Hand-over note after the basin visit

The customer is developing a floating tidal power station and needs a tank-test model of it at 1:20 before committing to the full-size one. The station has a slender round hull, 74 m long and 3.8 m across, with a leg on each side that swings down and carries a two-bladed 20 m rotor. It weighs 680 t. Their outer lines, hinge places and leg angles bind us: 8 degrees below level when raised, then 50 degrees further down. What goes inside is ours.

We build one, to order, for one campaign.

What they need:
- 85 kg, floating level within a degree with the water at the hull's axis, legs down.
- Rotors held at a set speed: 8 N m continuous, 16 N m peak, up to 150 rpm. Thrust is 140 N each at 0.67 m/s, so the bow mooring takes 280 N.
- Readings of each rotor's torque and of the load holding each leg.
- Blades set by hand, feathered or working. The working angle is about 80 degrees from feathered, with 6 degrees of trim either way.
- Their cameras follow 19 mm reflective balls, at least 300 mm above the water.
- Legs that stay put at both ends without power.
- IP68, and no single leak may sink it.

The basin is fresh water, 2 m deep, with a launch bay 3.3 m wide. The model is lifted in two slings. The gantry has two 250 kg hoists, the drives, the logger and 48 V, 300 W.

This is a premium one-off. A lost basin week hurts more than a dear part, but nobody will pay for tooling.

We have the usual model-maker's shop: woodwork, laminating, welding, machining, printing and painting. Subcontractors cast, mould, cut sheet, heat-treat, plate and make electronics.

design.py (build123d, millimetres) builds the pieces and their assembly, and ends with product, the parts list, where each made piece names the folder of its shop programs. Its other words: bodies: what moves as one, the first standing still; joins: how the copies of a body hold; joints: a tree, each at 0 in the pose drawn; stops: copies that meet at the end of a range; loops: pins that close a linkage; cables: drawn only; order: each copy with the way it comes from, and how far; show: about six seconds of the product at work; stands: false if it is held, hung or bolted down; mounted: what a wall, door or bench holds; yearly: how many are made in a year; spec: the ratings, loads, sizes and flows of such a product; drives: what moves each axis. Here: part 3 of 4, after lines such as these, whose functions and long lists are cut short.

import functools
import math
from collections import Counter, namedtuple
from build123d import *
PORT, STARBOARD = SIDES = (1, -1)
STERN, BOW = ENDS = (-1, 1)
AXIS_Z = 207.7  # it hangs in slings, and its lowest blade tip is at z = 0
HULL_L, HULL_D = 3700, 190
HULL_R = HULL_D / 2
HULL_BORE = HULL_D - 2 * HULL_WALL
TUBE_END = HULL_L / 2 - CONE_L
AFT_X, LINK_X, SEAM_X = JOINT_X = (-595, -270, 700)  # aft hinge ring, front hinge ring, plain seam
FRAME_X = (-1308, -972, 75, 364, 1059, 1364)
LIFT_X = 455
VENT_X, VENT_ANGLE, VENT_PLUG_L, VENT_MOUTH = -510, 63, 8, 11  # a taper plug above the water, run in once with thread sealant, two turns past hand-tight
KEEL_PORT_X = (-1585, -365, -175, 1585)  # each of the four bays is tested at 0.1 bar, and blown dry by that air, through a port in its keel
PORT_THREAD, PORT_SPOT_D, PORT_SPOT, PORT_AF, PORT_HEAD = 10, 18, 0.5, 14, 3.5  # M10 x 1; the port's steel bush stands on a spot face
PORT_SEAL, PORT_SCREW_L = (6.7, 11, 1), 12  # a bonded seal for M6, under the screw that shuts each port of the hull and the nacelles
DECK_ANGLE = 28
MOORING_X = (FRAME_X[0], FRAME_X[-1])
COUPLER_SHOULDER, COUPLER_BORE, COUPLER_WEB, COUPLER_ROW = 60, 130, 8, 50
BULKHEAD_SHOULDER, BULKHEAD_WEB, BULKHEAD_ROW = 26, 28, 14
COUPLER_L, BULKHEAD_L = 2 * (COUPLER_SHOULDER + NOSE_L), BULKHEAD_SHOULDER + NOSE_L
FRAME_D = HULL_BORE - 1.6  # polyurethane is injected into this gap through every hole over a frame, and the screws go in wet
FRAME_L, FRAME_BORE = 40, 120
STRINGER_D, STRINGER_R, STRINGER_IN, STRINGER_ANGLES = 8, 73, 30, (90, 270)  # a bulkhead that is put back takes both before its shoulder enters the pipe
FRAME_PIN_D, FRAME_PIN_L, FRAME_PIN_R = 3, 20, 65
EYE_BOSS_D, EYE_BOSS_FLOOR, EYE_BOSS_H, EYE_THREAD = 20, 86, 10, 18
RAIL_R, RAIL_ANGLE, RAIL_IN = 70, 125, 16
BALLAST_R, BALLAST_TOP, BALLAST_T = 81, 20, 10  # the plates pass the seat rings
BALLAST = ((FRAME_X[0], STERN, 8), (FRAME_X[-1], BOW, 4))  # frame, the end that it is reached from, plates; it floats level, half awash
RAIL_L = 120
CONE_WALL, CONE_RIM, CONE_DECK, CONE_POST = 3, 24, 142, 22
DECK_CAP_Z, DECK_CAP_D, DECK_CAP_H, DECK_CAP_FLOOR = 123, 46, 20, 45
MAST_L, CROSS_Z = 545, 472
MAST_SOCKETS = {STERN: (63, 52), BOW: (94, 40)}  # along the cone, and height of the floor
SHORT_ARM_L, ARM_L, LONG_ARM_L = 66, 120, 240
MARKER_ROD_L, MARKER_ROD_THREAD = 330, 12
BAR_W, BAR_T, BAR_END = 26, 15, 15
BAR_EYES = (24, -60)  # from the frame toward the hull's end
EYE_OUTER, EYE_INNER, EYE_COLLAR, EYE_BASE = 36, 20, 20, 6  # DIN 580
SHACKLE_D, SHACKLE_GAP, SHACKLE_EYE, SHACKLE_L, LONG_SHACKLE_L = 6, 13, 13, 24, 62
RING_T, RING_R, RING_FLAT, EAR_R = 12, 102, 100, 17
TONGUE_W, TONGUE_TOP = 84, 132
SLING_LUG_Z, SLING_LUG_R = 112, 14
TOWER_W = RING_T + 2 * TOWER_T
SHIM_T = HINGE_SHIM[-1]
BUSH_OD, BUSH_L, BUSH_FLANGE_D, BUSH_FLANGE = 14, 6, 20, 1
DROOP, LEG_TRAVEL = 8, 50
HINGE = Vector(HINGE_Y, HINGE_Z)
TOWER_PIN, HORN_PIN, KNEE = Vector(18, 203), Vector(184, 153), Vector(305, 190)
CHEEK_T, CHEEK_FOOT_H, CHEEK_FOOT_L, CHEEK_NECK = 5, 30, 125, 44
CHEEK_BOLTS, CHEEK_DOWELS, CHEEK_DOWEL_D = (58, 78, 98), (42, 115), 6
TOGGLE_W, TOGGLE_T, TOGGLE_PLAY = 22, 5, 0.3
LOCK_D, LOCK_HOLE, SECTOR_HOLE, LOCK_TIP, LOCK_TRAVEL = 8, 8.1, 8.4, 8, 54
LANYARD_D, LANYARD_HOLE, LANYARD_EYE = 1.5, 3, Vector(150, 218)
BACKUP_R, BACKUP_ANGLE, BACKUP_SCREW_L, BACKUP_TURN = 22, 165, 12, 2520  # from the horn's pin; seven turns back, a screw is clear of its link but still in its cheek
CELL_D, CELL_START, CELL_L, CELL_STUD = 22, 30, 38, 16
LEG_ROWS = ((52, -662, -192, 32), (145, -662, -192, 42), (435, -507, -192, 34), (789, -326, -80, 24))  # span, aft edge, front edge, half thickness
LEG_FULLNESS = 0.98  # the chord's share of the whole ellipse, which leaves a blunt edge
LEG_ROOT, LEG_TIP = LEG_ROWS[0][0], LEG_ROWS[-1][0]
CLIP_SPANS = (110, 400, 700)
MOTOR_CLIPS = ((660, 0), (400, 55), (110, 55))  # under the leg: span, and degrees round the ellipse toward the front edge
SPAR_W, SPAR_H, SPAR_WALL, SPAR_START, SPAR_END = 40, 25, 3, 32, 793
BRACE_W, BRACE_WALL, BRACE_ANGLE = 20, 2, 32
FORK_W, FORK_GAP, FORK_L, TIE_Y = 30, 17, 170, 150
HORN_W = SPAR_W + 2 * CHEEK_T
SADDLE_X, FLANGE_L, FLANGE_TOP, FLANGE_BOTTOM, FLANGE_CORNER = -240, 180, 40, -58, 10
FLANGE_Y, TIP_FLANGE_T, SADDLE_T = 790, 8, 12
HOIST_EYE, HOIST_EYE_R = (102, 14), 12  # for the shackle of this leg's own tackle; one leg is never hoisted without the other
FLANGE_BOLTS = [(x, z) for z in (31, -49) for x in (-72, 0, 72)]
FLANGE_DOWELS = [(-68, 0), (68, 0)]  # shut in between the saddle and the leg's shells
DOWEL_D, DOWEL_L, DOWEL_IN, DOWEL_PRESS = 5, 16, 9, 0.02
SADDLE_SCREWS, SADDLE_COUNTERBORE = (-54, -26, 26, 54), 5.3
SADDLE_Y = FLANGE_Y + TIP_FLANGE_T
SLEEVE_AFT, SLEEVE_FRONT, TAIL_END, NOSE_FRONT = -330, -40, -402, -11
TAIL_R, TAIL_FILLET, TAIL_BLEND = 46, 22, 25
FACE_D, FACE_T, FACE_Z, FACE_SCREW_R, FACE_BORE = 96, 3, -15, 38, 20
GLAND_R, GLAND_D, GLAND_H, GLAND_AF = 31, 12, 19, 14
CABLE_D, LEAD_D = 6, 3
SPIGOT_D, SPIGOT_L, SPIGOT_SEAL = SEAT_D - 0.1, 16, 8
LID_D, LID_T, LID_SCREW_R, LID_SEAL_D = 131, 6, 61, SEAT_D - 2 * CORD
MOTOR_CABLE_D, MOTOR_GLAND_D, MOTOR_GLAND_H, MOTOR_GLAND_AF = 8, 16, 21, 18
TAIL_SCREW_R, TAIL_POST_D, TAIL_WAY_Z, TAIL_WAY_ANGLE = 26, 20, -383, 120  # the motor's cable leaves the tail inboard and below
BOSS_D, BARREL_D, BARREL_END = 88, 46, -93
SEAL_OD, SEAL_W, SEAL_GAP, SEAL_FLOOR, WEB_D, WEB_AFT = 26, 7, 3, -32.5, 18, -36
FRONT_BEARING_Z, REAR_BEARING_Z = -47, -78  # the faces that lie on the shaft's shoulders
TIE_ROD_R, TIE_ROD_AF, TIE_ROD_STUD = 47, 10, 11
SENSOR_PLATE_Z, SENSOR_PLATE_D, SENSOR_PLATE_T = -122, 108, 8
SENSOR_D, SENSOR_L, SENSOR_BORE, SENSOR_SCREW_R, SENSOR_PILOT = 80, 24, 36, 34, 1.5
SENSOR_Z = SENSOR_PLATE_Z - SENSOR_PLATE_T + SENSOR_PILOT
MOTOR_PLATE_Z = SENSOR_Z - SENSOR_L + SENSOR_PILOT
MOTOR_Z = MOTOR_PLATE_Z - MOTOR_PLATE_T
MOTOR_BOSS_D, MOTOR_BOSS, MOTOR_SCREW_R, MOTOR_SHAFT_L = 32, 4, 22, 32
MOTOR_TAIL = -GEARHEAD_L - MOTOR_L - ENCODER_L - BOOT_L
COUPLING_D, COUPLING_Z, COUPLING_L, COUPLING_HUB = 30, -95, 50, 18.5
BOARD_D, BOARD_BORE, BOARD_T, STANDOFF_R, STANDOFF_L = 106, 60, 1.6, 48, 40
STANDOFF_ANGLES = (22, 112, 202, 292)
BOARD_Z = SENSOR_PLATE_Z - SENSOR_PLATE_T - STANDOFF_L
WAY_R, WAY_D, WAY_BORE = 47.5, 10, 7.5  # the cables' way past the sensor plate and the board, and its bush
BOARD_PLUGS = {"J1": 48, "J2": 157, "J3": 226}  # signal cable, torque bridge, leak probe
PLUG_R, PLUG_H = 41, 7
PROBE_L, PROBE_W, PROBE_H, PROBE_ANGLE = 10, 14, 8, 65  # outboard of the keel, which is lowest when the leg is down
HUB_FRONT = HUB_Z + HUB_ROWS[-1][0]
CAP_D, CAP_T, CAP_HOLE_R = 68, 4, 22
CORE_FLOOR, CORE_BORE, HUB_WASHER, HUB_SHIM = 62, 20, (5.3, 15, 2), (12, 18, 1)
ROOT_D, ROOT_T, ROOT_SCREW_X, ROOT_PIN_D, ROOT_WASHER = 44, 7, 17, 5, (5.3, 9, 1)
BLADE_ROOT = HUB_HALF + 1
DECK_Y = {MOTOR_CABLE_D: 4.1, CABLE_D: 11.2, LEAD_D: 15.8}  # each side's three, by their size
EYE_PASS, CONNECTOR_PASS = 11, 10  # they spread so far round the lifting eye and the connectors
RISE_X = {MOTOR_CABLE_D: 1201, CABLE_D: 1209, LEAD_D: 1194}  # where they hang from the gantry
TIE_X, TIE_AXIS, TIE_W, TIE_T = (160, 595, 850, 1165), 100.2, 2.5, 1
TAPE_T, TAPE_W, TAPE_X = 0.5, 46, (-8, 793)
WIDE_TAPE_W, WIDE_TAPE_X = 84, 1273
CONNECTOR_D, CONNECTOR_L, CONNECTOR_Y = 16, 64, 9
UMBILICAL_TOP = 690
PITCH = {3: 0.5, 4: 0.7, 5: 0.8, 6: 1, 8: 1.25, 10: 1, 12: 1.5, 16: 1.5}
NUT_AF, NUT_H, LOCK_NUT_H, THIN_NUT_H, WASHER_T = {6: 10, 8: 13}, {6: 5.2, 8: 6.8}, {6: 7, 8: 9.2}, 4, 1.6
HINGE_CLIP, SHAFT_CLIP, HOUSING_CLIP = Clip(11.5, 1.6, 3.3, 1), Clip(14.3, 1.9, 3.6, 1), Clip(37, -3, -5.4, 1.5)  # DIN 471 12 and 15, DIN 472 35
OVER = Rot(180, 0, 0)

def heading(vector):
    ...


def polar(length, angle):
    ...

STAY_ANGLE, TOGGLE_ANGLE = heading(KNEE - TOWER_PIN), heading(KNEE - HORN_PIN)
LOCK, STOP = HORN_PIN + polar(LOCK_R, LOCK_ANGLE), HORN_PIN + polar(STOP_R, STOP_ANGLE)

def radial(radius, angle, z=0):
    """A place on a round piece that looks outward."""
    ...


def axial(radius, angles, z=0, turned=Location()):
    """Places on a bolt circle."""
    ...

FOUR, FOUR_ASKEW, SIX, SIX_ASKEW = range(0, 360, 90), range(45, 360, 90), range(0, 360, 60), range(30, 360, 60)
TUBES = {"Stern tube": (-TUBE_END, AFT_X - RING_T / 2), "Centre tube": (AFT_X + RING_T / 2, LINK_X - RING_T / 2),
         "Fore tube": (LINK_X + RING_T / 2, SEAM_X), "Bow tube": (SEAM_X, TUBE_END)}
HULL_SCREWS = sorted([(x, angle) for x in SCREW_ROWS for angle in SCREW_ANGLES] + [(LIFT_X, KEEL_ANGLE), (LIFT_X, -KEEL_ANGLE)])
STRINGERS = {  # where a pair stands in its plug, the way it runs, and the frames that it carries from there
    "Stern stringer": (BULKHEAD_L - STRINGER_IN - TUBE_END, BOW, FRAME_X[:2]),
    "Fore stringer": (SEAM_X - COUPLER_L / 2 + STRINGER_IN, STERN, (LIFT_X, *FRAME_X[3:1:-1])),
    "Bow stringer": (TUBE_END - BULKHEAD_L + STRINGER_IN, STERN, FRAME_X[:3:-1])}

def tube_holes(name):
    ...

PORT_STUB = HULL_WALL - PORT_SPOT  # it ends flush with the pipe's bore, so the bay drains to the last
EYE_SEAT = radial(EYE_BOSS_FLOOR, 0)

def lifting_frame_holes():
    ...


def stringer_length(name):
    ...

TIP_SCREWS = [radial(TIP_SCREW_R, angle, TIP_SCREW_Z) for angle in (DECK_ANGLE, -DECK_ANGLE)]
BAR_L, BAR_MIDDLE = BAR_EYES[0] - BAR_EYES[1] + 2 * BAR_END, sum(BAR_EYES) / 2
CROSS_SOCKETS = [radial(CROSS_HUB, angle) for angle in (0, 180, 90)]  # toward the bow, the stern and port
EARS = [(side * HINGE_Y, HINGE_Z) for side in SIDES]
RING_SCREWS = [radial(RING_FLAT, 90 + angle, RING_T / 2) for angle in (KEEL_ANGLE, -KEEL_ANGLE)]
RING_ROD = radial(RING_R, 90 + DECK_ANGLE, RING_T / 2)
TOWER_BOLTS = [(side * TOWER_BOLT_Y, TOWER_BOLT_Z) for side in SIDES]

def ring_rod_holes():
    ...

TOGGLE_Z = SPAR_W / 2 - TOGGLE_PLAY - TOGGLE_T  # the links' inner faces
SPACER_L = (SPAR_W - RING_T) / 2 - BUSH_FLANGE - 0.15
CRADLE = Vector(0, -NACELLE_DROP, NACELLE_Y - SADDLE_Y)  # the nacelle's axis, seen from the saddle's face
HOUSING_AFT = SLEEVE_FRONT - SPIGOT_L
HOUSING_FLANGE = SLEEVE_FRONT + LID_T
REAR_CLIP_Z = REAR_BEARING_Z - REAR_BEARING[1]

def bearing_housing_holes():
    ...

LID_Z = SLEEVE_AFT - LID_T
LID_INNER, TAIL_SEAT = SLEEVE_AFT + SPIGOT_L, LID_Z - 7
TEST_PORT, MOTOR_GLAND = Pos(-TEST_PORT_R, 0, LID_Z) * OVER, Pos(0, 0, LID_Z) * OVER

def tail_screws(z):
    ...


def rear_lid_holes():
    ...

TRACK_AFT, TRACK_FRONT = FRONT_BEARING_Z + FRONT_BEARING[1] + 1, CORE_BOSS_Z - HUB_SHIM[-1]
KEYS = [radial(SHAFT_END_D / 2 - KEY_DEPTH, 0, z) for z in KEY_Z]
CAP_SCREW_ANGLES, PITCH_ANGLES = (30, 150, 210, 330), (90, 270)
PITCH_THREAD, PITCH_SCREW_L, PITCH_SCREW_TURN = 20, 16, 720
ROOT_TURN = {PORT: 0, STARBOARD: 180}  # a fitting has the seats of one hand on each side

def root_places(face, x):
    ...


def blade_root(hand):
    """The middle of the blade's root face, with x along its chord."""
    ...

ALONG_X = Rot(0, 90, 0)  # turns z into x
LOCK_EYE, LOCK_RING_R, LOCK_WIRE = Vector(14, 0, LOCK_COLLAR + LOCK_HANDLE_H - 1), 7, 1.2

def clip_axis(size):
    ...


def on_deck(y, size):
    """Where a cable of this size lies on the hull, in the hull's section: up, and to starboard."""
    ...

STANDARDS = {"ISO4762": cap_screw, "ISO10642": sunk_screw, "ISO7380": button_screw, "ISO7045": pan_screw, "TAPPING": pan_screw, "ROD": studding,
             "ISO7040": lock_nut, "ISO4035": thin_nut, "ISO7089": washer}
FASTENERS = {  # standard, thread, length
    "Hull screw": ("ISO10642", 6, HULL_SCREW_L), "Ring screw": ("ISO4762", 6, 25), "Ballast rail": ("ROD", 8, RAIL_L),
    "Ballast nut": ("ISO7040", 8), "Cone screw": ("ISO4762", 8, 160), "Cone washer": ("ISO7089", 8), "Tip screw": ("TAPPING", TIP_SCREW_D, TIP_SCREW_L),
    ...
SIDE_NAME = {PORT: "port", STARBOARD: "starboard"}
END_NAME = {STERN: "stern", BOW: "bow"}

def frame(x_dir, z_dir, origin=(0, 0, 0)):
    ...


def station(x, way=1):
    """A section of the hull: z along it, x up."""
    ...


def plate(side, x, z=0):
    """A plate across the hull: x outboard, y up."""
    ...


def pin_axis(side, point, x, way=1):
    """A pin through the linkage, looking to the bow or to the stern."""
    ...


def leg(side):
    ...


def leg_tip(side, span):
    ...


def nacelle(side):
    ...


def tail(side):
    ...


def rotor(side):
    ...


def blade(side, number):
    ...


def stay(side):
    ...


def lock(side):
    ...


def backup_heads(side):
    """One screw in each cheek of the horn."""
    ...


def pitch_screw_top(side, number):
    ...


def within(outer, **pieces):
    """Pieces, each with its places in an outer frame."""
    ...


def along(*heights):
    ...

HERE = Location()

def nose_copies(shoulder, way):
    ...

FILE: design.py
def frame_copies():
    copies = within(station(LIFT_X), lifting_frame=HERE, eye_boss=EYE_SEAT, lifting_eye=EYE_SEAT * Pos(0, 0, EYE_BOSS_H))
    stacks = {x: (way, plates) for x, way, plates in BALLAST}
    for x in FRAME_X:
        way, plates = stacks.get(x, (1, 0))
        copies += within(station(x, way), ring_frame=HERE)
        if plates:
            rails, top = axial(RAIL_R, (RAIL_ANGLE, -RAIL_ANGLE)), plates * BALLAST_T
            copies += within(station(x, way) * Pos(0, 0, FRAME_L / 2), ballast_rail=[at * Pos(0, 0, RAIL_L - RAIL_IN) for at in rails],
                             ballast_plate=along(*range(0, top, BALLAST_T)), ballast_nut=[at * Pos(0, 0, top) for at in rails])
    for name, (foot, way, frames) in STRINGERS.items():
        copies += [(name, station(foot, way) * at) for at in axial(STRINGER_R, STRINGER_ANGLES)]
        copies += within(station(0), frame_pin=[radial(FRAME_PIN_R, angle, x) for x in frames for angle in STRINGER_ANGLES])
    return copies


def hull_copies():
    copies = [(name, station(start)) for name, (start, _) in TUBES.items()] + frame_copies()
    for x in JOINT_X:
        copies += within(station(x), coupler=HERE) + nose_copies(x - COUPLER_SHOULDER, STERN) + nose_copies(x + COUPLER_SHOULDER, BOW)
    copies += within(station(0), hull_screw=[radial(HULL_R, angle, x) for x, angle in HULL_SCREWS], vent_plug=radial(HULL_BORE / 2 + VENT_PLUG_L, VENT_ANGLE, VENT_X),
                     tape=along(*TAPE_X), wide_tape=Pos(0, 0, WIDE_TAPE_X), cable_tie=[Pos(TIE_AXIS, 0, x) for x in TIE_X],
                     deck_connector=[Pos(on_deck(side * CONNECTOR_Y, CONNECTOR_D)) * Pos(0, 0, WIDE_TAPE_X) for side in SIDES])
    for x in KEEL_PORT_X:
        copies += within(station(x) * radial(HULL_R - PORT_SPOT, 180), port_bush=HERE, port_seal=Pos(0, 0, PORT_HEAD), port_screw=Pos(0, 0, PORT_HEAD + PORT_SEAL[-1]))
    for root in (plate(PORT, AFT_X, -RING_T / 2) * RING_ROD, station(LIFT_X) * radial(FRAME_D / 2, -DECK_ANGLE)):
        copies += within(root * Pos(0, 0, -MARKER_ROD_THREAD), marker_rod=HERE, marker=Pos(0, 0, MARKER_ROD_L))
    return copies + hinge_frame_copies() + end_copies(STERN) + end_copies(BOW)


def hinge_frame_copies():
    copies = []
    for x, name in ((AFT_X, "aft_ring"), (LINK_X, "front_ring")):
        copies += within(plate(PORT, x, -RING_T / 2), **{name: HERE}, ring_screw=RING_SCREWS, hinge_bush=[Pos(*ear) * face for ear in EARS for face in (OVER, Pos(0, 0, RING_T))])
    grip = TOWER_W / 2
    copies += within(plate(PORT, LINK_X), tower_plate=along(-grip, RING_T / 2), tower_bolt=[Pos(*at, grip) for at in TOWER_BOLTS], tower_nut=[Pos(*at, -grip) * OVER for at in TOWER_BOLTS])
    for side in SIDES:
        copies += within(pin_axis(side, TOWER_PIN, LINK_X), rod_end_ball=HERE, tower_pin=Pos(0, 0, -grip), tower_washer=Pos(0, 0, -grip) * OVER, tower_nut=Pos(0, 0, -grip - WASHER_T) * OVER)
    return copies + within(pin_axis(PORT, Vector(0, SLING_LUG_Z), AFT_X), shackle=HERE, shackle_pin=HERE)


def end_copies(end):
    socket_z, floor = MAST_SOCKETS[end]
    copies = within(station(end * TUBE_END, end), end_bulkhead=HERE, **{f"{END_NAME[end]}_cone": HERE}, cone_washer=Pos(0, 0, CONE_DECK),
                    cone_screw=Pos(0, 0, CONE_DECK + WASHER_T), tip_plug=HERE, tip_screw=TIP_SCREWS, deck_cap=radial(DECK_CAP_FLOOR, 0, DECK_CAP_Z))
    copies += nose_copies(end * (TUBE_END - BULKHEAD_SHOULDER), -end)
    mast = Pos(end * (TUBE_END + socket_z), 0, AXIS_Z)
    copies += within(mast * Pos(0, 0, floor), mast=HERE, marker=Pos(0, 0, MAST_L))
    copies += within(mast * Pos(0, 0, CROSS_Z), **{f"{END_NAME[end]}_cross": HERE})
    arms = (("short_arm", SHORT_ARM_L), ("arm", ARM_L)) if end == BOW else (("long_arm", LONG_ARM_L), ("long_arm", LONG_ARM_L), ("arm", ARM_L))
    for socket, (name, length) in zip(CROSS_SOCKETS, arms):
        copies += within(mast * Pos(0, 0, CROSS_Z) * socket, **{name: HERE}, marker=Pos(0, 0, length))
    bar = Pos(MOORING_X[end == BOW], 0, AXIS_Z - HULL_R) * Rot(0, 0, 90 - 90 * end)
    eyes = [Pos(x, 0, -BAR_T) * OVER for x in (BAR_EYES if end == BOW else BAR_EYES[1:])]
    return copies + within(bar, mooring_bar=HERE, bar_screw=Pos(0, 0, -BAR_T) * OVER, mooring_eye=eyes)


MOORING_SHACKLE = Pos(MOORING_X[-1] + BAR_EYES[0], 0, AXIS_Z - HULL_R - BAR_T - (EYE_OUTER + EYE_INNER - SHACKLE_D) / 2) * frame((0, 0, -1), (0, -1, 0))


def front_edge(span):
    """A place on the leg's front edge: y runs along it, and z looks forward."""
    (near, _, near_x, _), (far, _, far_x, _) = next(rows for rows in zip(LEG_ROWS, LEG_ROWS[1:]) if span <= rows[1][0])
    way = Vector(far_x - near_x, far - near)
    return Pos(Vector(near_x, near) + way * ((span - near) / (far - near))) * Rot(0, 0, heading(way) - 90) * ALONG_X


def under_leg(side, span, angle):
    """A place on the leg's underside, so far round its ellipse from the crown: x runs along the chord, and z looks down."""
    def skin(span, angle):
        near, far = next(rows for rows in zip(LEG_ROWS, LEG_ROWS[1:]) if span <= rows[1][0])
        _, aft, front, height = (a + (b - a) * (span - near[0]) / (far[0] - near[0]) for a, b in zip(near, far))
        way = polar(1, angle)
        return Vector((aft + front) / 2 + (front - aft) / 2 / LEG_FULLNESS * way.Y, span, -side * height * way.X)
    chord, outward = skin(span, angle + 0.1) - skin(span, angle - 0.1), skin(span, angle) - skin(span - 1, angle)
    return frame(chord * -side, chord.cross(outward) * -side, skin(span, angle))


def leg_copies(side):
    aft, front = LINK_X - HORN_W / 2, LINK_X + HORN_W / 2
    copies = within(leg(side), spar=Pos(LINK_X, 0), spar_plug=Pos(LINK_X, 0), aft_fork=Pos(AFT_X, 0), root_tie=Pos(AFT_X + FORK_W / 2, TIE_Y),
                    brace=Pos(AFT_X, FORK_L) * Rot(0, 0, 90 - BRACE_ANGLE), leg_shell_a=HERE, leg_shell_b=HERE, **{f"{SIDE_NAME[side]}_fin": HERE},
                    cheek_bolt=[Pos(front, span) * ALONG_X for span in CHEEK_BOLTS], cheek_nut=[Pos(aft, span) * ALONG_X * OVER for span in CHEEK_BOLTS],
                    cheek_dowel=[Pos(aft, span) * ALONG_X for span in CHEEK_DOWELS],
                    cable_clip=[front_edge(span) for span in CLIP_SPANS], motor_clip=[under_leg(side, *spot) for spot in MOTOR_CLIPS])
    copies += within(plate(side, LINK_X), horn_cheek=along(-HORN_W / 2, SPAR_W / 2))
    spacer = RING_T / 2 + BUSH_FLANGE + 0.1
    copies += within(pin_axis(side, HINGE, LINK_X), front_hinge_pin=Pos(0, 0, HORN_W / 2), hinge_shim=Pos(0, 0, -HORN_W / 2 - SHIM_T),
                     hinge_clip=Pos(0, 0, -HORN_W / 2 - SHIM_T - HINGE_CLIP.thickness), hinge_spacer=along(spacer, -spacer - SPACER_L))
    copies += within(pin_axis(side, HINGE, AFT_X), aft_hinge_pin=Pos(0, 0, FORK_W / 2), hinge_shim=Pos(0, 0, -FORK_W / 2 - SHIM_T),
                     hinge_clip=Pos(0, 0, -FORK_W / 2 - SHIM_T - HINGE_CLIP.thickness))
    copies += within(pin_axis(side, STOP, LINK_X), stop_pin=HERE, stop_screw=[Pos(0, 0, HORN_W / 2), Pos(0, 0, -HORN_W / 2) * OVER])
    copies += within(pin_axis(side, HORN_PIN, aft), horn_pin=HERE, horn_washer=OVER, horn_nut=OVER * Pos(0, 0, WASHER_T))
    copies += within(leg_tip(side, FLANGE_Y), tip_flange=HERE if side == PORT else Pos(0, 0, TIP_FLANGE_T) * Rot(0, 180, 0),
                     flange_screw=[Pos(*at) * OVER for at in FLANGE_BOLTS])
    copies += within(leg_tip(side, SADDLE_Y), saddle=HERE, saddle_dowel=[Pos(*at, -TIP_FLANGE_T) for at in FLANGE_DOWELS],
                     saddle_screw=[Pos(x, CRADLE.Y, SADDLE_COUNTERBORE) * OVER for x in SADDLE_SCREWS])
    return copies + nacelle_copies(side) + tail_copies(side)


BOARD = Pos(0, 0, BOARD_Z) * OVER
SENSOR_PLATE_AFT = SENSOR_PLATE_Z - SENSOR_PLATE_T


def probe(side):
    return Rot(0, 0, side * PROBE_ANGLE) * Pos(-WAY_R, 0, HOUSING_AFT) * OVER

def nacelle_copies(side):
    return within(
        nacelle(side), sleeve=Rot(0, 0, 90 - 90 * side), bearing_housing=HERE, housing_seal=Pos(0, 0, SLEEVE_FRONT - SPIGOT_SEAL), housing_screw=axial(LID_SCREW_R, SIX, HOUSING_FLANGE),
        lip_seal=along(SEAL_FLOOR, SEAL_FLOOR + SEAL_W + SEAL_GAP), seal_spacer=Pos(0, 0, SEAL_FLOOR + SEAL_W),
        front_outer_ring=Pos(0, 0, FRONT_BEARING_Z), rear_outer_ring=Pos(0, 0, REAR_CLIP_Z), housing_clip=Pos(0, 0, REAR_CLIP_Z - HOUSING_CLIP.thickness),
        gland=Pos(GLAND_R, 0, FACE_Z), nose_ring=HERE, face_plate=Pos(0, 0, FACE_Z), face_screw=axial(FACE_SCREW_R, SIX_ASKEW, FACE_Z + FACE_T), leak_probe=probe(side),
        tie_rod=axial(TIE_ROD_R, FOUR_ASKEW, HOUSING_AFT), sensor_plate=Pos(0, 0, SENSOR_PLATE_Z), tie_screw=axial(TIE_ROD_R, FOUR_ASKEW, SENSOR_PLATE_AFT, OVER),
        torque_sensor=Pos(0, 0, SENSOR_Z), sensor_screw=axial(SENSOR_SCREW_R, FOUR, SENSOR_PLATE_Z), motor_plate=Pos(0, 0, MOTOR_PLATE_Z),
        plate_screw=axial(SENSOR_SCREW_R, FOUR, MOTOR_Z, OVER), gearmotor=Pos(0, 0, MOTOR_Z), motor_screw=axial(MOTOR_SCREW_R, FOUR_ASKEW, MOTOR_PLATE_Z - SENSOR_PILOT),
        standoff=axial(STANDOFF_R, STANDOFF_ANGLES, SENSOR_PLATE_AFT, OVER), sensor_board=BOARD, board_screw=axial(STANDOFF_R, STANDOFF_ANGLES, BOARD_Z - BOARD_T, OVER),
        cable_bush=axial(WAY_R, (0, 180), SENSOR_PLATE_Z))


def tail_copies(side):
    return within(
        tail(side), rear_lid=HERE, lid_seal=Pos(0, 0, SLEEVE_AFT + SPIGOT_SEAL), lid_screw=axial(LID_SCREW_R, SIX, LID_Z, OVER), motor_gland=MOTOR_GLAND,
        port_seal=TEST_PORT, port_screw=TEST_PORT * Pos(0, 0, PORT_SEAL[-1]), tail_cap=HERE, tail_washer=tail_screws(TAIL_SEAT), tail_screw=tail_screws(TAIL_SEAT - WASHER_T))


def rotor_copies(side):
    return within(
        rotor(side), rotor_shaft=HERE, front_inner_ring=Pos(0, 0, FRONT_BEARING_Z), rear_inner_ring=Pos(0, 0, REAR_CLIP_Z), shaft_clip=Pos(0, 0, REAR_CLIP_Z - SHAFT_CLIP.thickness),
        coupling_key=KEYS[0], hub_key=KEYS[1], coupling=Pos(0, 0, COUPLING_Z), gearmotor_output=Pos(0, 0, MOTOR_Z), hub_shim=Pos(0, 0, TRACK_FRONT),
        hub_core=HERE, hub_washer=Pos(0, 0, CORE_FLOOR),
        hub_screw=Pos(0, 0, CORE_FLOOR + HUB_WASHER[-1]), hub_fairing=HERE, hub_cap=Pos(0, 0, HUB_FRONT), cap_screw=axial(CAP_HOLE_R, CAP_SCREW_ANGLES, HUB_FRONT + CAP_T))


def blade_copies(side, number):
    root = blade_root(side)
    return within(blade(side, number), **{f"{SIDE_NAME[side]}_blade": HERE}, root_fitting=root * OVER * Pos(0, 0, -BLADE_ROOT) * Rot(0, 0, ROOT_TURN[side]),
                  root_dowel=root * Pos(0, 0, -DOWEL_L / 2), root_washer=root_places(root * Pos(0, 0, ROOT_T), ROOT_SCREW_X),
                  root_screw=root_places(root * Pos(0, 0, ROOT_T + ROOT_WASHER[-1]), ROOT_SCREW_X))


def stay_copies(side):
    nuts = [ALONG_X * Pos(0, 0, z) for z in (CELL_START - THIN_NUT_H, CELL_START + CELL_L)]
    return within(stay(side), stay=HERE, rod_end=HERE, load_cell=ALONG_X * Pos(0, 0, CELL_START), jam_nut=nuts)


def toggle_copies(side):
    outside = TOGGLE_Z + TOGGLE_T
    return (within(plate(side, LINK_X) * Pos(HORN_PIN) * Rot(0, 0, TOGGLE_ANGLE), toggle_link=along(-outside, TOGGLE_Z))
            + within(pin_axis(side, KNEE, LINK_X), knee_bush=[HERE, OVER], knee_bolt=Pos(0, 0, outside), knee_nut=Pos(0, 0, -outside) * OVER))


def lock_copies(side):
    return within(lock(side), lock_pin=HERE, lock_handle=HERE, lock_ring=HERE)


def body_copies():
    yield "hull", hull_copies()
    yield "mooring shackle", within(MOORING_SHACKLE, long_shackle=HERE, shackle_pin=HERE)
    for side, hand in SIDE_NAME.items():
        for body, copies in (("leg", leg_copies), ("stay", stay_copies), ("toggle", toggle_copies), ("lock", lock_copies), ("rotor", rotor_copies)):
            yield f"{hand} {body}", copies(side)
        for number in (0, 1):
            yield f"{hand} blade {number + 1}", blade_copies(side, number)
            yield f"{hand} pitch screw {number + 1}", [("Pitch screw", pitch_screw_top(side, number))]
            yield f"{hand} backup screw {number + 1}", [("Backup screw", backup_heads(side)[number])]


Copy = namedtuple("Copy", "name piece body at")


def numbered_copies():
    count = Counter()
    for body, copies in body_copies():
        for piece, at in copies:
            count[piece] += 1
            yield Copy(f"{piece}-{count[piece]}", piece, body, at)


COPIES = list(numbered_copies())


def places(piece):
    return [copy.at for copy in COPIES if copy.piece == piece]


def placed(piece, shape=None):
    """All copies of a piece; a standard screw or nut takes its shape from the list."""
    if shape is None:
        standard, *sizes = FASTENERS[piece]
        shape = STANDARDS[standard](*sizes)
    return [at * shape for at in places(piece)]


# ---------------------------------------------------------------- order of assembly

FORWARD, AFT, ABOVE, BELOW = (1, 0, 0), (-1, 0, 0), (0, 0, 1), (0, 0, -1)


def point(at):
    return [round(value, 3) for value in (at.position if isinstance(at, Location) else at)]


def direction(at, way=ABOVE):
    return point((at * Pos(way)).position - at.position)


def pick(piece, body="", x=None, reach=30):
    """The copies of a piece on the bodies of that name, near x if that is given."""
    return [copy for copy in COPIES if copy.piece == piece and copy.body.startswith(body) and (x is None or abs(copy.at.position.X - x) <= reach)]


def names(piece, body="", x=None, reach=30):
    return [copy.name for copy in pick(piece, body, x, reach)]


def put(copies, travel=40, way=ABOVE):
    """Each copy comes from its own z, or from the way given; those that come the same way share a step."""
    steps = {}
    for copy in copies:
        steps.setdefault(tuple(direction(copy.at, way)), []).append(copy.name)
    return [{"put": step, "from": list(way), "travel": travel} for way, step in steps.items()]


def stack(copies, travel=40, way=ABOVE):
    return [step for copy in copies for step in put([copy], travel, way)]


def together(copies, way, travel):
    return [{"put": [copy.name for copy in copies], "from": list(way), "travel": travel}]


def first(*copies):
    return [{"put": [copy.name for copy in copies]}]


def group(name, steps, way, travel):
    return [{"group": name, "steps": steps}, {"put": [f"@{name}"], "from": list(way), "travel": travel}]


def plug_order(x):
    """A coupler or bulkhead takes an O-ring on each nose."""
    near = functools.partial(pick, x=x, reach=COUPLER_L / 2)
    steps = first(*near("Coupler"), *near("End bulkhead"))
    return steps + [step for ring in near("Hull seal") + near("Seat ring") for step in together([ring], (math.copysign(1, ring.at.position.X - x), 0, 0), 30)]


def cage_order(name):
    """Two stringers are stood in the plug; the frames, with their ballast, are slid over them and pinned."""
    _, way, frames = STRINGERS[name]
    steps = put(pick(name), STRINGER_IN + 20)
    for x in frames:
        ring, travel = pick("Ring frame", x=x) + pick("Lifting frame", x=x), abs(frames[-1] - x) + 2 * FRAME_L
        ballast = put(pick("Ballast rail", x=x, reach=RAIL_L + FRAME_L), 30) + stack(pick("Ballast plate", x=x, reach=RAIL_L), RAIL_L) + put(pick("Ballast nut", x=x, reach=RAIL_L), RAIL_L)
        steps += group(f"frame at {x}", first(*ring) + ballast, (way, 0, 0), travel + RAIL_L) if ballast else together(ring, (way, 0, 0), travel)
        steps += put(pick("Frame pin", x=x), 30)
    return steps


def tube_order(name, end):
    """A tube is pushed onto its coupler. Its next plug goes in from the open end with the frames before it, and the screws follow at once."""
    start, stop = TUBES[name]
    mouth, cage = stop if end == BOW else start, name.replace("tube", "stringer")
    x = min((*JOINT_X, end * TUBE_END), key=lambda x: abs(x - mouth))
    inside, travel = (cage_order(cage), stringer_length(cage) + COUPLER_L) if cage in STRINGERS else ([], COUPLER_L)
    steps = together(pick(name), (end, 0, 0), COUPLER_L) + group(f"plug at {x:g}", plug_order(x) + inside, (end, 0, 0), travel)
    return steps + put(pick("Hull screw", x=(start + stop) / 2, reach=(stop - start) / 2))


def ring_order(name, x):
    return group(name.lower(), first(*pick(name)) + put(pick("Hinge bush", x=x), 15), AFT, COUPLER_L)


def end_order(end):
    x, reach = end * HULL_L / 2, 400
    near = functools.partial(pick, body="hull", x=x, reach=reach)
    steps = put(near("Stern cone") + near("Bow cone"), 30) + put(near("Cone washer"), 70) + put(near("Cone screw"), 220) + put(near("Tip plug"), 60) + put(near("Tip screw"), 50)
    steps += put(near("Deck cap"), 40) + put(near("Mast"), 60) + put(near("Stern cross") + near("Bow cross"), 150)
    steps += put(near("Long arm") + near("Arm") + near("Short arm"), 30) + put(near("Marker"), 20)
    near = functools.partial(pick, body="hull", x=MOORING_X[end == BOW], reach=BAR_L)
    return steps + put(near("Mooring bar"), 20, BELOW) + put(near("Bar screw"), 50) + put(near("Mooring eye"), 20)


def hull_order():
    steps = plug_order(LINK_X) + ring_order("Front ring", LINK_X) + tube_order("Centre tube", STERN) + ring_order("Aft ring", AFT_X) + tube_order("Stern tube", STERN)
    steps += tube_order("Fore tube", BOW) + tube_order("Bow tube", BOW)
    steps += put(pick("Eye boss"), 20) + put(pick("Ring screw") + pick("Vent plug") + pick("Port bush") + pick("Lifting eye") + pick("Marker rod")) + put(pick("Marker", x=0, reach=1000), 20)
    steps += put(pick("Port seal", "hull"), 10) + put(pick("Port screw", "hull"))  # once each bay has held its test
    steps += end_order(STERN) + end_order(BOW) + together(pick("Tower plate"), ABOVE, 80) + put(pick("Tower bolt"))
    steps += put([nut for nut in pick("Tower nut") if nut.at.position.Z < AXIS_Z + TONGUE_TOP], 20)
    for bow, pin in zip(pick("Shackle") + pick("Long shackle"), pick("Shackle pin")):
        steps += put([bow], 40, FORWARD) + put([pin])
    return steps


def drive_order(hand):
    """The drive is built on its bearing housing."""
    own = functools.partial(pick, body=hand)
    shaft = first(*own("Rotor shaft")) + together(own("Front inner ring") + own("Front outer ring"), FORWARD, 120) + together(own("Rear inner ring") + own("Rear outer ring"), AFT, 50)
    shaft += put(own("Shaft clip"), 40, BELOW) + put(own("Coupling key"), 10)
    sensor = first(*own("Sensor plate")) + put(own("Torque sensor"), 10, BELOW) + put(own("Sensor screw") + own("Cable bush"))
    motor = first(*own("Gearmotor"), *own("Gearmotor output")) + put(own("Motor plate")) + put(own("Motor screw")) + put(own("Coupling"))
    motor += group(f"{hand} sensor", sensor, FORWARD, 80) + put(own("Plate screw"))
    steps = first(*own("Bearing housing")) + group(f"{hand} shaft", shaft, AFT, 180) + put(own("Housing clip"), 40, BELOW)
    inner_seal, outer_seal = own("Lip seal")
    steps += stack([inner_seal, *own("Seal spacer"), outer_seal], 110)
    steps += put(own("Gland") + own("Leak probe"), 20) + put(own("Tie rod"), 20, BELOW)
    steps += group(f"{hand} motor", motor, AFT, 60) + put(own("Tie screw")) + put(own("Standoff"), 20) + put(own("Sensor board"), 160) + put(own("Board screw"))
    return steps + put(own("Housing seal"), 280, BELOW)


def nacelle_order(side):
    hand = SIDE_NAME[side]
    own = functools.partial(pick, body=hand)
    steps = first(*own("Sleeve")) + put(own("Saddle"), 40, BELOW) + put(own("Saddle screw"))
    steps += group(f"{hand} drive", drive_order(hand), FORWARD, 290) + put(own("Housing screw"))
    steps += put(own("Nose ring"), 110) + put(own("Face plate"), 90) + put(own("Face screw"))
    # The motor's lead is threaded through the lid and its slack gland, and the lid slides on or off along it. The gland is tightened after the lid's screws.
    steps += group(f"{hand} lid", first(*own("Rear lid")) + put(own("Lid seal"), 160) + put(own("Motor gland"), 20), AFT, 160) + put(own("Lid screw"))
    steps += put(own("Port seal"), 10) + put(own("Port screw"))  # once the nacelle has held its vacuum for 15 minutes
    return steps + put(own("Tail cap"), 40, BELOW) + put(own("Tail washer"), 70) + put(own("Tail screw"), 100)


def leg_order(side):
    hand = SIDE_NAME[side]
    own, outboard = functools.partial(pick, body=hand), direction(leg(side), (0, 1, 0))
    steps = first(*own("Spar")) + put(own("Root tie") + own("Brace"), 30) + put(own("Aft fork"), 30) + together(own("Tip flange"), outboard, 20) + put(own("Spar plug"), 110, (0, -1, 0))
    steps += put(own("Cheek dowel"), 60) + put(own("Saddle dowel"), 20)
    steps += [step for cheek in own("Horn cheek") for step in together([cheek], (math.copysign(1, (cheek.at * Pos(0, 0, 1)).position.X - LINK_X), 0, 0), 10)]
    steps += put(own("Cheek bolt"), 70) + put(own("Cheek nut"), 20)
    steps += [{"put": names(shell, hand), "path": [[30 * value for value in direction(leg(side), way)]]} for shell, way in (("Leg shell a", ABOVE), ("Leg shell b", BELOW))]
    steps += put(own(f"{hand.capitalize()} fin"), 40, (0, 1, side)) + put(own("Cable clip") + own("Motor clip"), 10)
    steps += group(f"{hand} nacelle", nacelle_order(side), outboard, 30) + put(own("Flange screw"), 25)
    steps = group(f"{hand} leg", steps, outboard, 60) + together(own("Hinge spacer"), direction(plate(side, 0), (0, -1, 0)), 40)
    return steps + put(own("Front hinge pin") + own("Aft hinge pin"), 60) + put(own("Hinge shim"), 10, BELOW) + put(own("Hinge clip"), 10, BELOW)


def linkage_order(side):
    hand = SIDE_NAME[side]
    own, number = functools.partial(pick, body=hand), SIDES.index(side)
    inner_nut, outer_nut = own("Jam nut")
    rod_end = first(*own("Rod end"), pick("Rod end ball")[number]) + put([inner_nut], 30)
    steps = first(*own("Load cell")) + put([outer_nut], 30) + group(f"{hand} rod end", rod_end, direction(stay(side), AFT), 30) + put(own("Stay"), 30, FORWARD)
    steps += put(own("Knee bush"), 20) + put(own("Toggle link"), 30, (0, -1, 0)) + put(own("Knee bolt"), 60) + put(own("Knee nut"), 20)
    steps = group(f"{hand} linkage", steps, ABOVE, 120) + put([pick("Tower pin")[number]]) + put([pick("Tower washer")[number]], 20) + put([pick("Tower nut")[2 + number]], 20)
    steps += put(own("Horn pin"), 70) + put(own("Horn washer"), 20) + put(own("Horn nut"), 20)
    steps += [{"put": names("Stop pin", hand), "path": [[0, -8 * side, 5], [0, -22 * side, 0], [60, 0, 0]]}]  # under the stay, and into the links' notch
    return steps + put(own("Stop screw")) + together(own("Lock pin") + own("Lock handle") + own("Lock ring"), AFT, 70) + put(own("Backup screw"))


def rotor_order(side):
    hand = SIDE_NAME[side]
    own = functools.partial(pick, body=hand)
    steps = put(own("Hub shim"), 50) + put(own("Hub key"), 10) + put(own("Hub core"), 50) + put(own("Hub washer"), 100) + put(own("Hub screw"), 100) + put(own("Hub fairing"), 120)
    for number in (0, 1):
        part = functools.partial(pick, body=f"{hand} blade {number + 1}")
        root = first(*part("Root fitting")) + put(part("Root dowel"), 20, BELOW) + put(part(f"{hand.capitalize()} blade"), 20, (0, 1, 0))
        root += put(part("Root washer"), 30) + put(part("Root screw"), 30)  # the pitch is trimmed on the bench, before these are tightened
        steps += group(f"{hand} blade {number + 1}", root, direction(blade(side, number), (0, 1, 0)), 80)
    return steps + put(own("Pitch screw"), 60) + put(own("Hub cap"), 10) + put(own("Cap screw"))


def assembly_order():
    steps = hull_order()
    for side in SIDES:
        steps += leg_order(side) + linkage_order(side) + rotor_order(side)
    steps += put(pick("Deck connector"), 20, FORWARD) + [{"put": names("Cable tie"), "in_place": "tied"}]
    return steps + [{"put": [tape], "in_place": "wound"} for tape in names("Tape") + names("Wide tape")]


# ---------------------------------------------------------------- joins and joints

def joined(kind, piece, to, body=""):
    """Each copy of a piece is joined to the nearest copy of the other."""
    def nearest(copy):
        return min((other for name in to for other in pick(name, copy.body)), key=lambda other: (other.at.position - copy.at.position).length)
    return [[copy.name, nearest(copy).name, kind] for copy in pick(piece, body)]


def hull_joins():
    joins = joined("press", "Hinge bush", ["Aft ring", "Front ring"]) + joined("glue", "Deck cap", ["Stern cone", "Bow cone"]) + joined("glue", "Mast", ["Stern cone", "Bow cone"])
    joins += joined("glue", "Stern cross", ["Mast"]) + joined("glue", "Bow cross", ["Mast"])
    for arm in ("Short arm", "Arm", "Long arm"):
        joins += joined("glue", arm, ["Stern cross", "Bow cross"])
    joins += [[ball.name, stick.name, "glue"] for stick, ball in zip(COPIES, COPIES[1:]) if ball.piece == "Marker"]
    joins += [["Tape-1", "Fore tube-1", "glue"], ["Tape-2", "Bow tube-1", "glue"], ["Wide tape-1", "Bow tube-1", "glue"]]
    joins += joined("glue", "Deck connector", ["Wide tape"])  # the tape binds them to the deck
    joins += [[ring, f"{tube}-1", "glue"] for tube, (start, end) in TUBES.items() for ring in names("Seat ring", x=(start + end) / 2, reach=(end - start) / 2)]
    joins += [[bush, f"{tube}-1", "glue"] for bush, tube in zip(names("Port bush"), TUBES)]
    joins += joined("press", "Frame pin", ["Ring frame", "Lifting frame"])
    return joins + joined("press", "Hull seal", ["Coupler", "End bulkhead"])  # O-rings are stretched into their grooves


# Welds are TIG, made in a jig; glue is epoxy, but for the self-adhesive clips and tape.
SIDE_JOINS = (("weld", "Root tie", "Spar"), ("weld", "Root tie", "Aft fork"), ("weld", "Brace", "Spar"), ("weld", "Brace", "Aft fork"), ("weld", "Tip flange", "Spar"),
              ("glue", "Horn cheek", "Spar"), ("glue", "Leg shell a", "Spar"), ("glue", "Leg shell b", "Spar"), ("glue", "Leg shell a", "Leg shell b"), ("glue", "Cable clip", "Leg shell a"),
              ("press", "Cheek dowel", "Spar"), ("press", "Saddle dowel", "Tip flange"), ("press", "Lip seal", "Bearing housing"), ("glue", "Leak probe", "Bearing housing"),
              ("press", "Front inner ring", "Rotor shaft"), ("press", "Rear inner ring", "Rotor shaft"), ("clamp", "Coupling", "Rotor shaft"),
              ("clamp", "Coupling", "Gearmotor output"), ("press", "Root dowel", "Root fitting"), ("snap", "Cable bush", "Sensor plate"),
              ("press", "Housing seal", "Bearing housing"), ("press", "Lid seal", "Rear lid"),  # O-rings are stretched into their grooves
              ("snap", "Shaft clip", "Rotor shaft"), ("snap", "Housing clip", "Bearing housing"), ("snap", "Hinge clip", "Front hinge pin", "Aft hinge pin"))


def side_joins(side):
    hand = SIDE_NAME[side]
    upper, lower = ("Leg shell a", "Leg shell b")[::side]
    joins = joined("glue", f"{hand.capitalize()} fin", [upper], hand) + joined("glue", "Motor clip", [lower], hand)
    return joins + [join for kind, piece, *to in SIDE_JOINS for join in joined(kind, piece, to, hand)]


def hinge(name, on, at, axis, **more):
    return {"name": name, "type": "hinge", "on": on, "moves": name, "at": point(at), "axis": list(axis), **more}


LEG_RANGE = [0, LEG_TRAVEL]


def hoist_load(side):
    """What its tackle bears of a leg in air."""
    eye = leg_tip(side, FLANGE_Y) * Pos(side * HOIST_EYE[0], HOIST_EYE[1], TIP_FLANGE_T / 2)
    return {"on": names("Tip flange", SIDE_NAME[side])[0], "newtons": 180, "way": list(ABOVE), "at": point(eye)}


def side_joints(side):
    hand = SIDE_NAME[side]
    one = lambda piece: names(piece, hand)[0]
    # The model is launched and lifted out with its legs pinned up and the backup screws home, each sling on one of the gantry's two hoists.
    # The legs are moved afloat and both together, by the same two 250 kg hoists, with load brakes, that
    # hang from the gantry, one over each tip flange's eye. Both are hauled taut before any backup screw or pin is moved: their rolling moments cancel, each line holds
    # the hull against the other, and the pins are free. A line bears 70 N afloat (180 N in air), and its brake holds the leg wherever it is let go.
    # The legs sink or are lifted in step against the other stops, where the pins go straight in, and then the screws. In a run the lines hang slack, behind the rotors.
    joints = [hinge(f"{hand} leg", "hull", pin_axis(side, HINGE, LINK_X), (-side, 0, 0), range=LEG_RANGE, after={f"{hand} lock": LOCK_TRAVEL} | {f"{hand} backup screw {number}": BACKUP_TURN for number in (1, 2)}, holds_by=[one("Lock pin"), one("Toggle link")]),
              hinge(f"{hand} stay", "hull", pin_axis(side, TOWER_PIN, LINK_X), (side, 0, 0)),
              hinge(f"{hand} toggle", f"{hand} leg", pin_axis(side, HORN_PIN, LINK_X), (side, 0, 0)),
              {**hinge(f"{hand} lock", f"{hand} leg", pin_axis(side, LOCK, LINK_X), AFT), "type": "slide", "range": [0, LOCK_TRAVEL], "comes_out": True},
              hinge(f"{hand} rotor", f"{hand} leg", nacelle(side), (side, 0, 0))]
    for number in (0, 1):  # the pitch is set by hand, with a key through the hub's cap
        name, screw, at, top = f"{hand} blade {number + 1}", f"{hand} pitch screw {number + 1}", blade(side, number), pitch_screw_top(side, number)
        joints += [hinge(screw, f"{hand} rotor", top, direction(top), type="screw", pitch=PITCH[6], range=[0, PITCH_SCREW_TURN]),
                   hinge(name, f"{hand} rotor", at, direction(at, (0, -side, 0)), after={screw: PITCH_SCREW_TURN}, holds_by=names("Pitch screw", screw) + names("Root fitting", name))]
    for number, head in enumerate(backup_heads(side), 1):
        joints.append(hinge(f"{hand} backup screw {number}", f"{hand} leg", head, direction(head), type="screw", pitch=PITCH[6], range=[0, BACKUP_TURN]))
    return joints


# ---------------------------------------------------------------- cables

def run(body, at, *points):
    """Points of a cable in a frame, each with the way that the cable runs there."""
    return [[body, point(at * Pos(where)), direction(at, Vector(way).normalized())] for where, way in points]


def deck_run(y, size, *stations, way=ABOVE):
    return run("hull", station(0), *[(on_deck(y, size) + Vector(0, 0, x), way) for x in stations])


BEND = 3.2  # times the cable
CONNECTOR_AFT, CONNECTOR_FRONT = (WIDE_TAPE_X + end * CONNECTOR_L / 2 for end in ENDS)


def along_deck(side, size):
    """Under the tapes, through the ties and round the lifting eye."""
    y = side * DECK_Y[size]
    spots = [on_deck(y, size) + Vector(0, 0, x) for x in (LINK_X + 125, *(x + end * TAPE_W / 2 for x in TAPE_X for end in ENDS))]
    spots += [on_deck(y + side * EYE_PASS, size) + Vector(0, 0, LIFT_X), *(Vector(TIE_AXIS, -y, x) for x in TIE_X)]
    return run("hull", station(0), *[(spot, ABOVE) for spot in sorted(spots, key=lambda spot: spot.Z)])


def up_the_hull(side, *steps):
    """Each step is an angle from the top, a height over the skin, a station, and how far the cable leans forward."""
    return run("hull", station(0), *[(polar(HULL_R + lift, -side * angle) + Vector(0, 0, x), polar(1, -side * (angle - 90)) + Vector(0, 0, lean)) for angle, lift, x, lean in steps])


def to_gantry(side, size, start, way):
    """Off the deck round a bend, and up in one bundle."""
    bend, across = BEND * size, -side * (size / 2 + 0.1)
    return run("hull", station(0), (start, (0, 0, way)), (start + Vector(bend, 0, way * bend), FORWARD), *[((up, across, RISE_X[size]), FORWARD) for up in (UMBILICAL_TOP / 3, UMBILICAL_TOP)])


def from_last_tie(side, size):
    return to_gantry(side, size, Vector(TIE_AXIS, -side * DECK_Y[size], TIE_X[-1] + size), BOW)


def to_connector(side):
    """Past the connectors, then round a slack loop into the one on the other side."""
    turn, socket, y = CONNECTOR_FRONT + 45 + 8 * side, on_deck(-side * CONNECTOR_Y, CONNECTOR_D), side * (DECK_Y[CABLE_D] + CONNECTOR_PASS)
    wide = y + side * 8
    points = deck_run(y, CABLE_D, CONNECTOR_AFT - 20, CONNECTOR_FRONT + 12) + deck_run(wide, CABLE_D, turn)
    return points + run("hull", station(0), ((socket.X + 2 + 5 * side, -wide / 2 + socket.Y, turn + 22), (0, side, 0)), ((socket.X + 1 + 3 * side, socket.Y + 4 * side, turn), BELOW),
                        ((socket.X, socket.Y, CONNECTOR_FRONT), BELOW))


def board_socket(name):
    return polar(PLUG_R, BOARD_PLUGS[name]) + Vector(0, 0, BOARD_Z - BOARD_T - PLUG_H)


def signal_cable(side):
    body, inboard, socket = f"{SIDE_NAME[side]} leg", side, board_socket("J1")
    notch = Vector(WAY_R, 0, socket.Z)
    points = run(body, nacelle(side), (socket, BELOW), ((socket + notch) / 2 - Vector(0, 0, BEND * CABLE_D), notch - socket), (notch, ABOVE),
                 ((WAY_R, 0, SENSOR_PLATE_Z + 4), ABOVE), ((GLAND_R, 0, HOUSING_AFT - 3), ABOVE), ((GLAND_R, 0, FACE_Z + GLAND_H), ABOVE),
                 ((GLAND_R + 22, 0, FACE_Z + GLAND_H + 21), FORWARD), ((GLAND_R + 66, 12 * inboard, -6), (3, 3 * inboard, -6)),
                 ((GLAND_R + 52, 70 * inboard, -52), (-6, 8 * inboard, -3)))
    edge = [front_edge(span) for span in (CLIP_SPANS[2] + 35, CLIP_SPANS[2], LEG_ROWS[2][0] + 30, *CLIP_SPANS[1::-1], LEG_ROOT + 10)]
    points += [step for at in edge for step in run(body, leg(side) * at, ((0, 0, clip_axis(CABLE_D)), (0, -1, 0)))]
    return points + up_the_hull(side, (55, 10, LINK_X + 48, -0.2), (30, 4, LINK_X + 52, 0.5)) + along_deck(side, CABLE_D) + to_connector(side)


def umbilical(side):
    socket = on_deck(side * CONNECTOR_Y, CONNECTOR_D) + Vector(0, 0, CONNECTOR_AFT)
    return run("hull", station(0), (socket, BELOW)) + to_gantry(side, CABLE_D, socket - Vector(0, 0, 12), STERN)


def motor_cable(side):
    """The motor's flying lead: through the lid's gland, out of the tail and under the leg, well away from the signal cable"""
    body, bend, out = f"{SIDE_NAME[side]} leg", BEND * MOTOR_CABLE_D, TAIL_R + 10
    points = run(body, tail(side), ((0, 0, MOTOR_Z + MOTOR_TAIL), BELOW), ((0, 0, TAIL_WAY_Z + bend), BELOW), ((bend, 0, TAIL_WAY_Z), FORWARD), ((out, 0, TAIL_WAY_Z), FORWARD),
                 ((out + bend, 0, TAIL_WAY_Z + bend), ABOVE))
    points += run(body, leg(side), ((SADDLE_X - 55, LEG_TIP - 20, side * (FLANGE_BOTTOM - 10)), (3, -4, side)))
    tip, middle, root = MOTOR_CLIPS
    spots = (tip, ((tip[0] + middle[0]) / 2, middle[1] / 2), middle, (LEG_ROWS[1][0], root[1]), root, (LEG_ROOT + 5, root[1]))
    points += [step for spot in spots for step in run(body, leg(side) * under_leg(side, *spot), ((0, 0, clip_axis(MOTOR_CABLE_D)), (0, -1, 0)))]
    return points + up_the_hull(side, (55, 10, LINK_X + 39, 0), (28, 5, LINK_X + 43, 0.4)) + along_deck(side, MOTOR_CABLE_D) + from_last_tie(side, MOTOR_CABLE_D)


def cell_lead(side):
    points = run(f"{SIDE_NAME[side]} stay", stay(side), ((CELL_START + CELL_L / 2, CELL_D / 2, 0), (0, 1, 0)))
    points += run("hull", Pos(LINK_X, 0, AXIS_Z), ((14, side * 100, 280), (1, 0.3 * side, 0.2)), ((32, side * 45, 225), (0, -0.5 * side, -1)), ((45, side * 25, 145), (0.3, -0.1 * side, -1)),
                  ((90, side * 18, 106), (1, -0.1 * side, -0.25)))  # over the signal cable
    return points + along_deck(side, LEAD_D) + from_last_tie(side, LEAD_D)


def board_leads(side):
    """From the torque bridge and the leak probe to their sockets on the board."""
    def aft_through_board(y, name):
        start, socket = Vector(-WAY_R - 1, y, BOARD_Z - 12), board_socket(name)
        middle = (start + socket) / 2
        return ((-WAY_R - 1, y, BOARD_Z + 6), BELOW), (start, BELOW), ((middle.X, middle.Y, BOARD_Z - 40), (socket.X - start.X, socket.Y - start.Y, 0)), (socket, ABOVE)

    routes = ((((-SENSOR_D / 2, 2, SENSOR_Z - SENSOR_L / 2), AFT), ((-WAY_R - 2, 2, SENSOR_Z - SENSOR_L / 2 - 10), BELOW), *aft_through_board(2, "J2")),
              ((polar(-WAY_R, side * PROBE_ANGLE) + Vector(0, 0, HOUSING_AFT - PROBE_H), BELOW), (polar(13 - TIE_ROD_R, side * 45) + Vector(0, 0, BARREL_END + 4), (-1, side, -1)),
               ((-WAY_R, -2, SENSOR_PLATE_Z + 4), BELOW), ((-WAY_R, -2, SENSOR_PLATE_AFT - 4), BELOW), *aft_through_board(-2, "J3")))
    return [run(f"{SIDE_NAME[side]} leg", nacelle(side), *route) for route in routes]


def lanyard(side):
    """A wire rope, crimped to the lock pin's ring and behind its hole in the aft cheek"""
    hand, eye = SIDE_NAME[side], pin_axis(side, LANYARD_EYE, LINK_X - HORN_W / 2, STERN)
    points = run(f"{hand} lock", lock(side), (LOCK_EYE + Vector(2 * LOCK_RING_R, 0, LOCK_WIRE / 2), ABOVE))
    return points + run(f"{hand} leg", eye, ((-40, 0, 36), (-2, 0, 1)), ((-35, 0, 54), FORWARD), ((0, 0, 20), BELOW), ((0, 0, -2 * CHEEK_T), BELOW))


def side_cables(side):
    routes = [(MOTOR_CABLE_D, motor_cable(side)), (CABLE_D, signal_cable(side)), (CABLE_D, umbilical(side)), (LEAD_D, cell_lead(side)), *((LEAD_D, lead) for lead in board_leads(side))]
    return [{"d": size, "finish": "black rubber", "through": points} for size, points in routes] + [{"d": LANYARD_D, "finish": STEEL, "through": lanyard(side)}]


# ---------------------------------------------------------------- pieces

YELLOW, BARE, STEEL = "#f5dc1e paint", "aluminium", "stainless steel"
ALUMINIUM, STAINLESS, ACETAL, PHENOLIC = "aluminium 6061-T6", "stainless steel 316", "acetal (POM)", "phenolic laminate"
HIGH_ALUMINIUM, HARD_STAINLESS = "aluminium 7075-T6", "stainless steel 420"  # for what a hand on the nacelle or the blade loads most; the basin is fresh water
MADE = (  # material, finish, pieces
    ("PVC", YELLOW, TUBES),
    ("PVC", "grey plastic", ("Ring frame", "Seat ring")),
    (ACETAL, "white plastic", ("Coupler", "End bulkhead", "Hinge spacer", "Seal spacer")),
    (PHENOLIC, "brown plastic", ("Motor plate",)),
    (ACETAL, "black plastic", ("Hub cap",)),
    ("PA12", YELLOW, ("Stern cone", "Bow cone", "Tip plug", "Port fin", "Starboard fin", "Nose ring", "Tail cap", "Hub fairing")),
    ("foam", YELLOW, ("Leg shell a", "Leg shell b")),
    ("mild steel S235", "zinc steel", ("Ballast plate",)),
    (ALUMINIUM, "black paint", ("Mast", "Short arm", "Arm", "Long arm", "Marker rod")),
    (ALUMINIUM, YELLOW, ("Tip flange", "Saddle", "Sleeve")),
    (ALUMINIUM, BARE, ("Deck cap", "Mooring bar", "Front ring", "Aft ring", "Tower plate", "Stay", "Spar", "Spar plug", "Aft fork", "Root tie", "Brace",
                       "Lifting frame", *STRINGERS, "Bearing housing", "Rear lid", "Sensor plate", "Hub core", "Port blade", "Starboard blade")),
    (STAINLESS, STEEL, ("Eye boss", "Port bush", "Stop pin", "Front hinge pin", "Aft hinge pin", "Face plate", "Tie rod", "Root fitting")),
    (HIGH_ALUMINIUM, BARE, ("Horn cheek", "Toggle link")),
    (HARD_STAINLESS, STEEL, ("Rotor shaft",)),
    ("phosphor bronze", "bronze", ("Knee bush",)),
    ("FR4", "green plastic", ("Sensor board",)))


def thread(male, size, at, length):
    """A thread that runs down the z of its place."""
    return {"male": male, "d": size, "pitch": PITCH[size], "from": point(at), "to": point(at * Pos(0, 0, -length))}


def tapped_threads(holes):
    return [thread(False, hole.tap, hole.at, hole.thread) for hole in holes if hole.tap]


def made_pieces():
    pieces = {name: {"folder": name.lower().replace(" ", "_"), "material": material, "finish": finish} for material, finish, group_names in MADE for name in group_names}
    for name, finish in (("Stern cross", "#23307a paint"), ("Bow cross", "#e6e3c4 paint")):
        pieces[name] = {"folder": "mast_cross", "material": "PA12", "finish": finish}
    pieces["Marker rod"]["threads"] = [thread(True, 6, OVER, MARKER_ROD_THREAD + 2)]
    pieces["Tie rod"]["threads"] = [thread(True, 6, Pos(0, 0, TIE_ROD_STUD), TIE_ROD_STUD - 2)]
    pieces["Port bush"]["threads"] = [thread(True, PORT_THREAD, HERE, PORT_STUB), thread(False, 6, Pos(0, 0, PORT_HEAD), PORT_HEAD + PORT_STUB)]
    for name in TUBES:
        pieces[name]["threads"] = tapped_threads(tube_holes(name))
    for name, holes in (("Lifting frame", lifting_frame_holes), ("Aft ring", ring_rod_holes), ("Bearing housing", bearing_housing_holes), ("Rear lid", rear_lid_holes)):
        pieces[name]["threads"] = tapped_threads(holes())
    return pieces


def unit(name, material, finish, grams, **more):
    return {"bought": name, "material": material, "finish": finish, "grams": grams, **more}
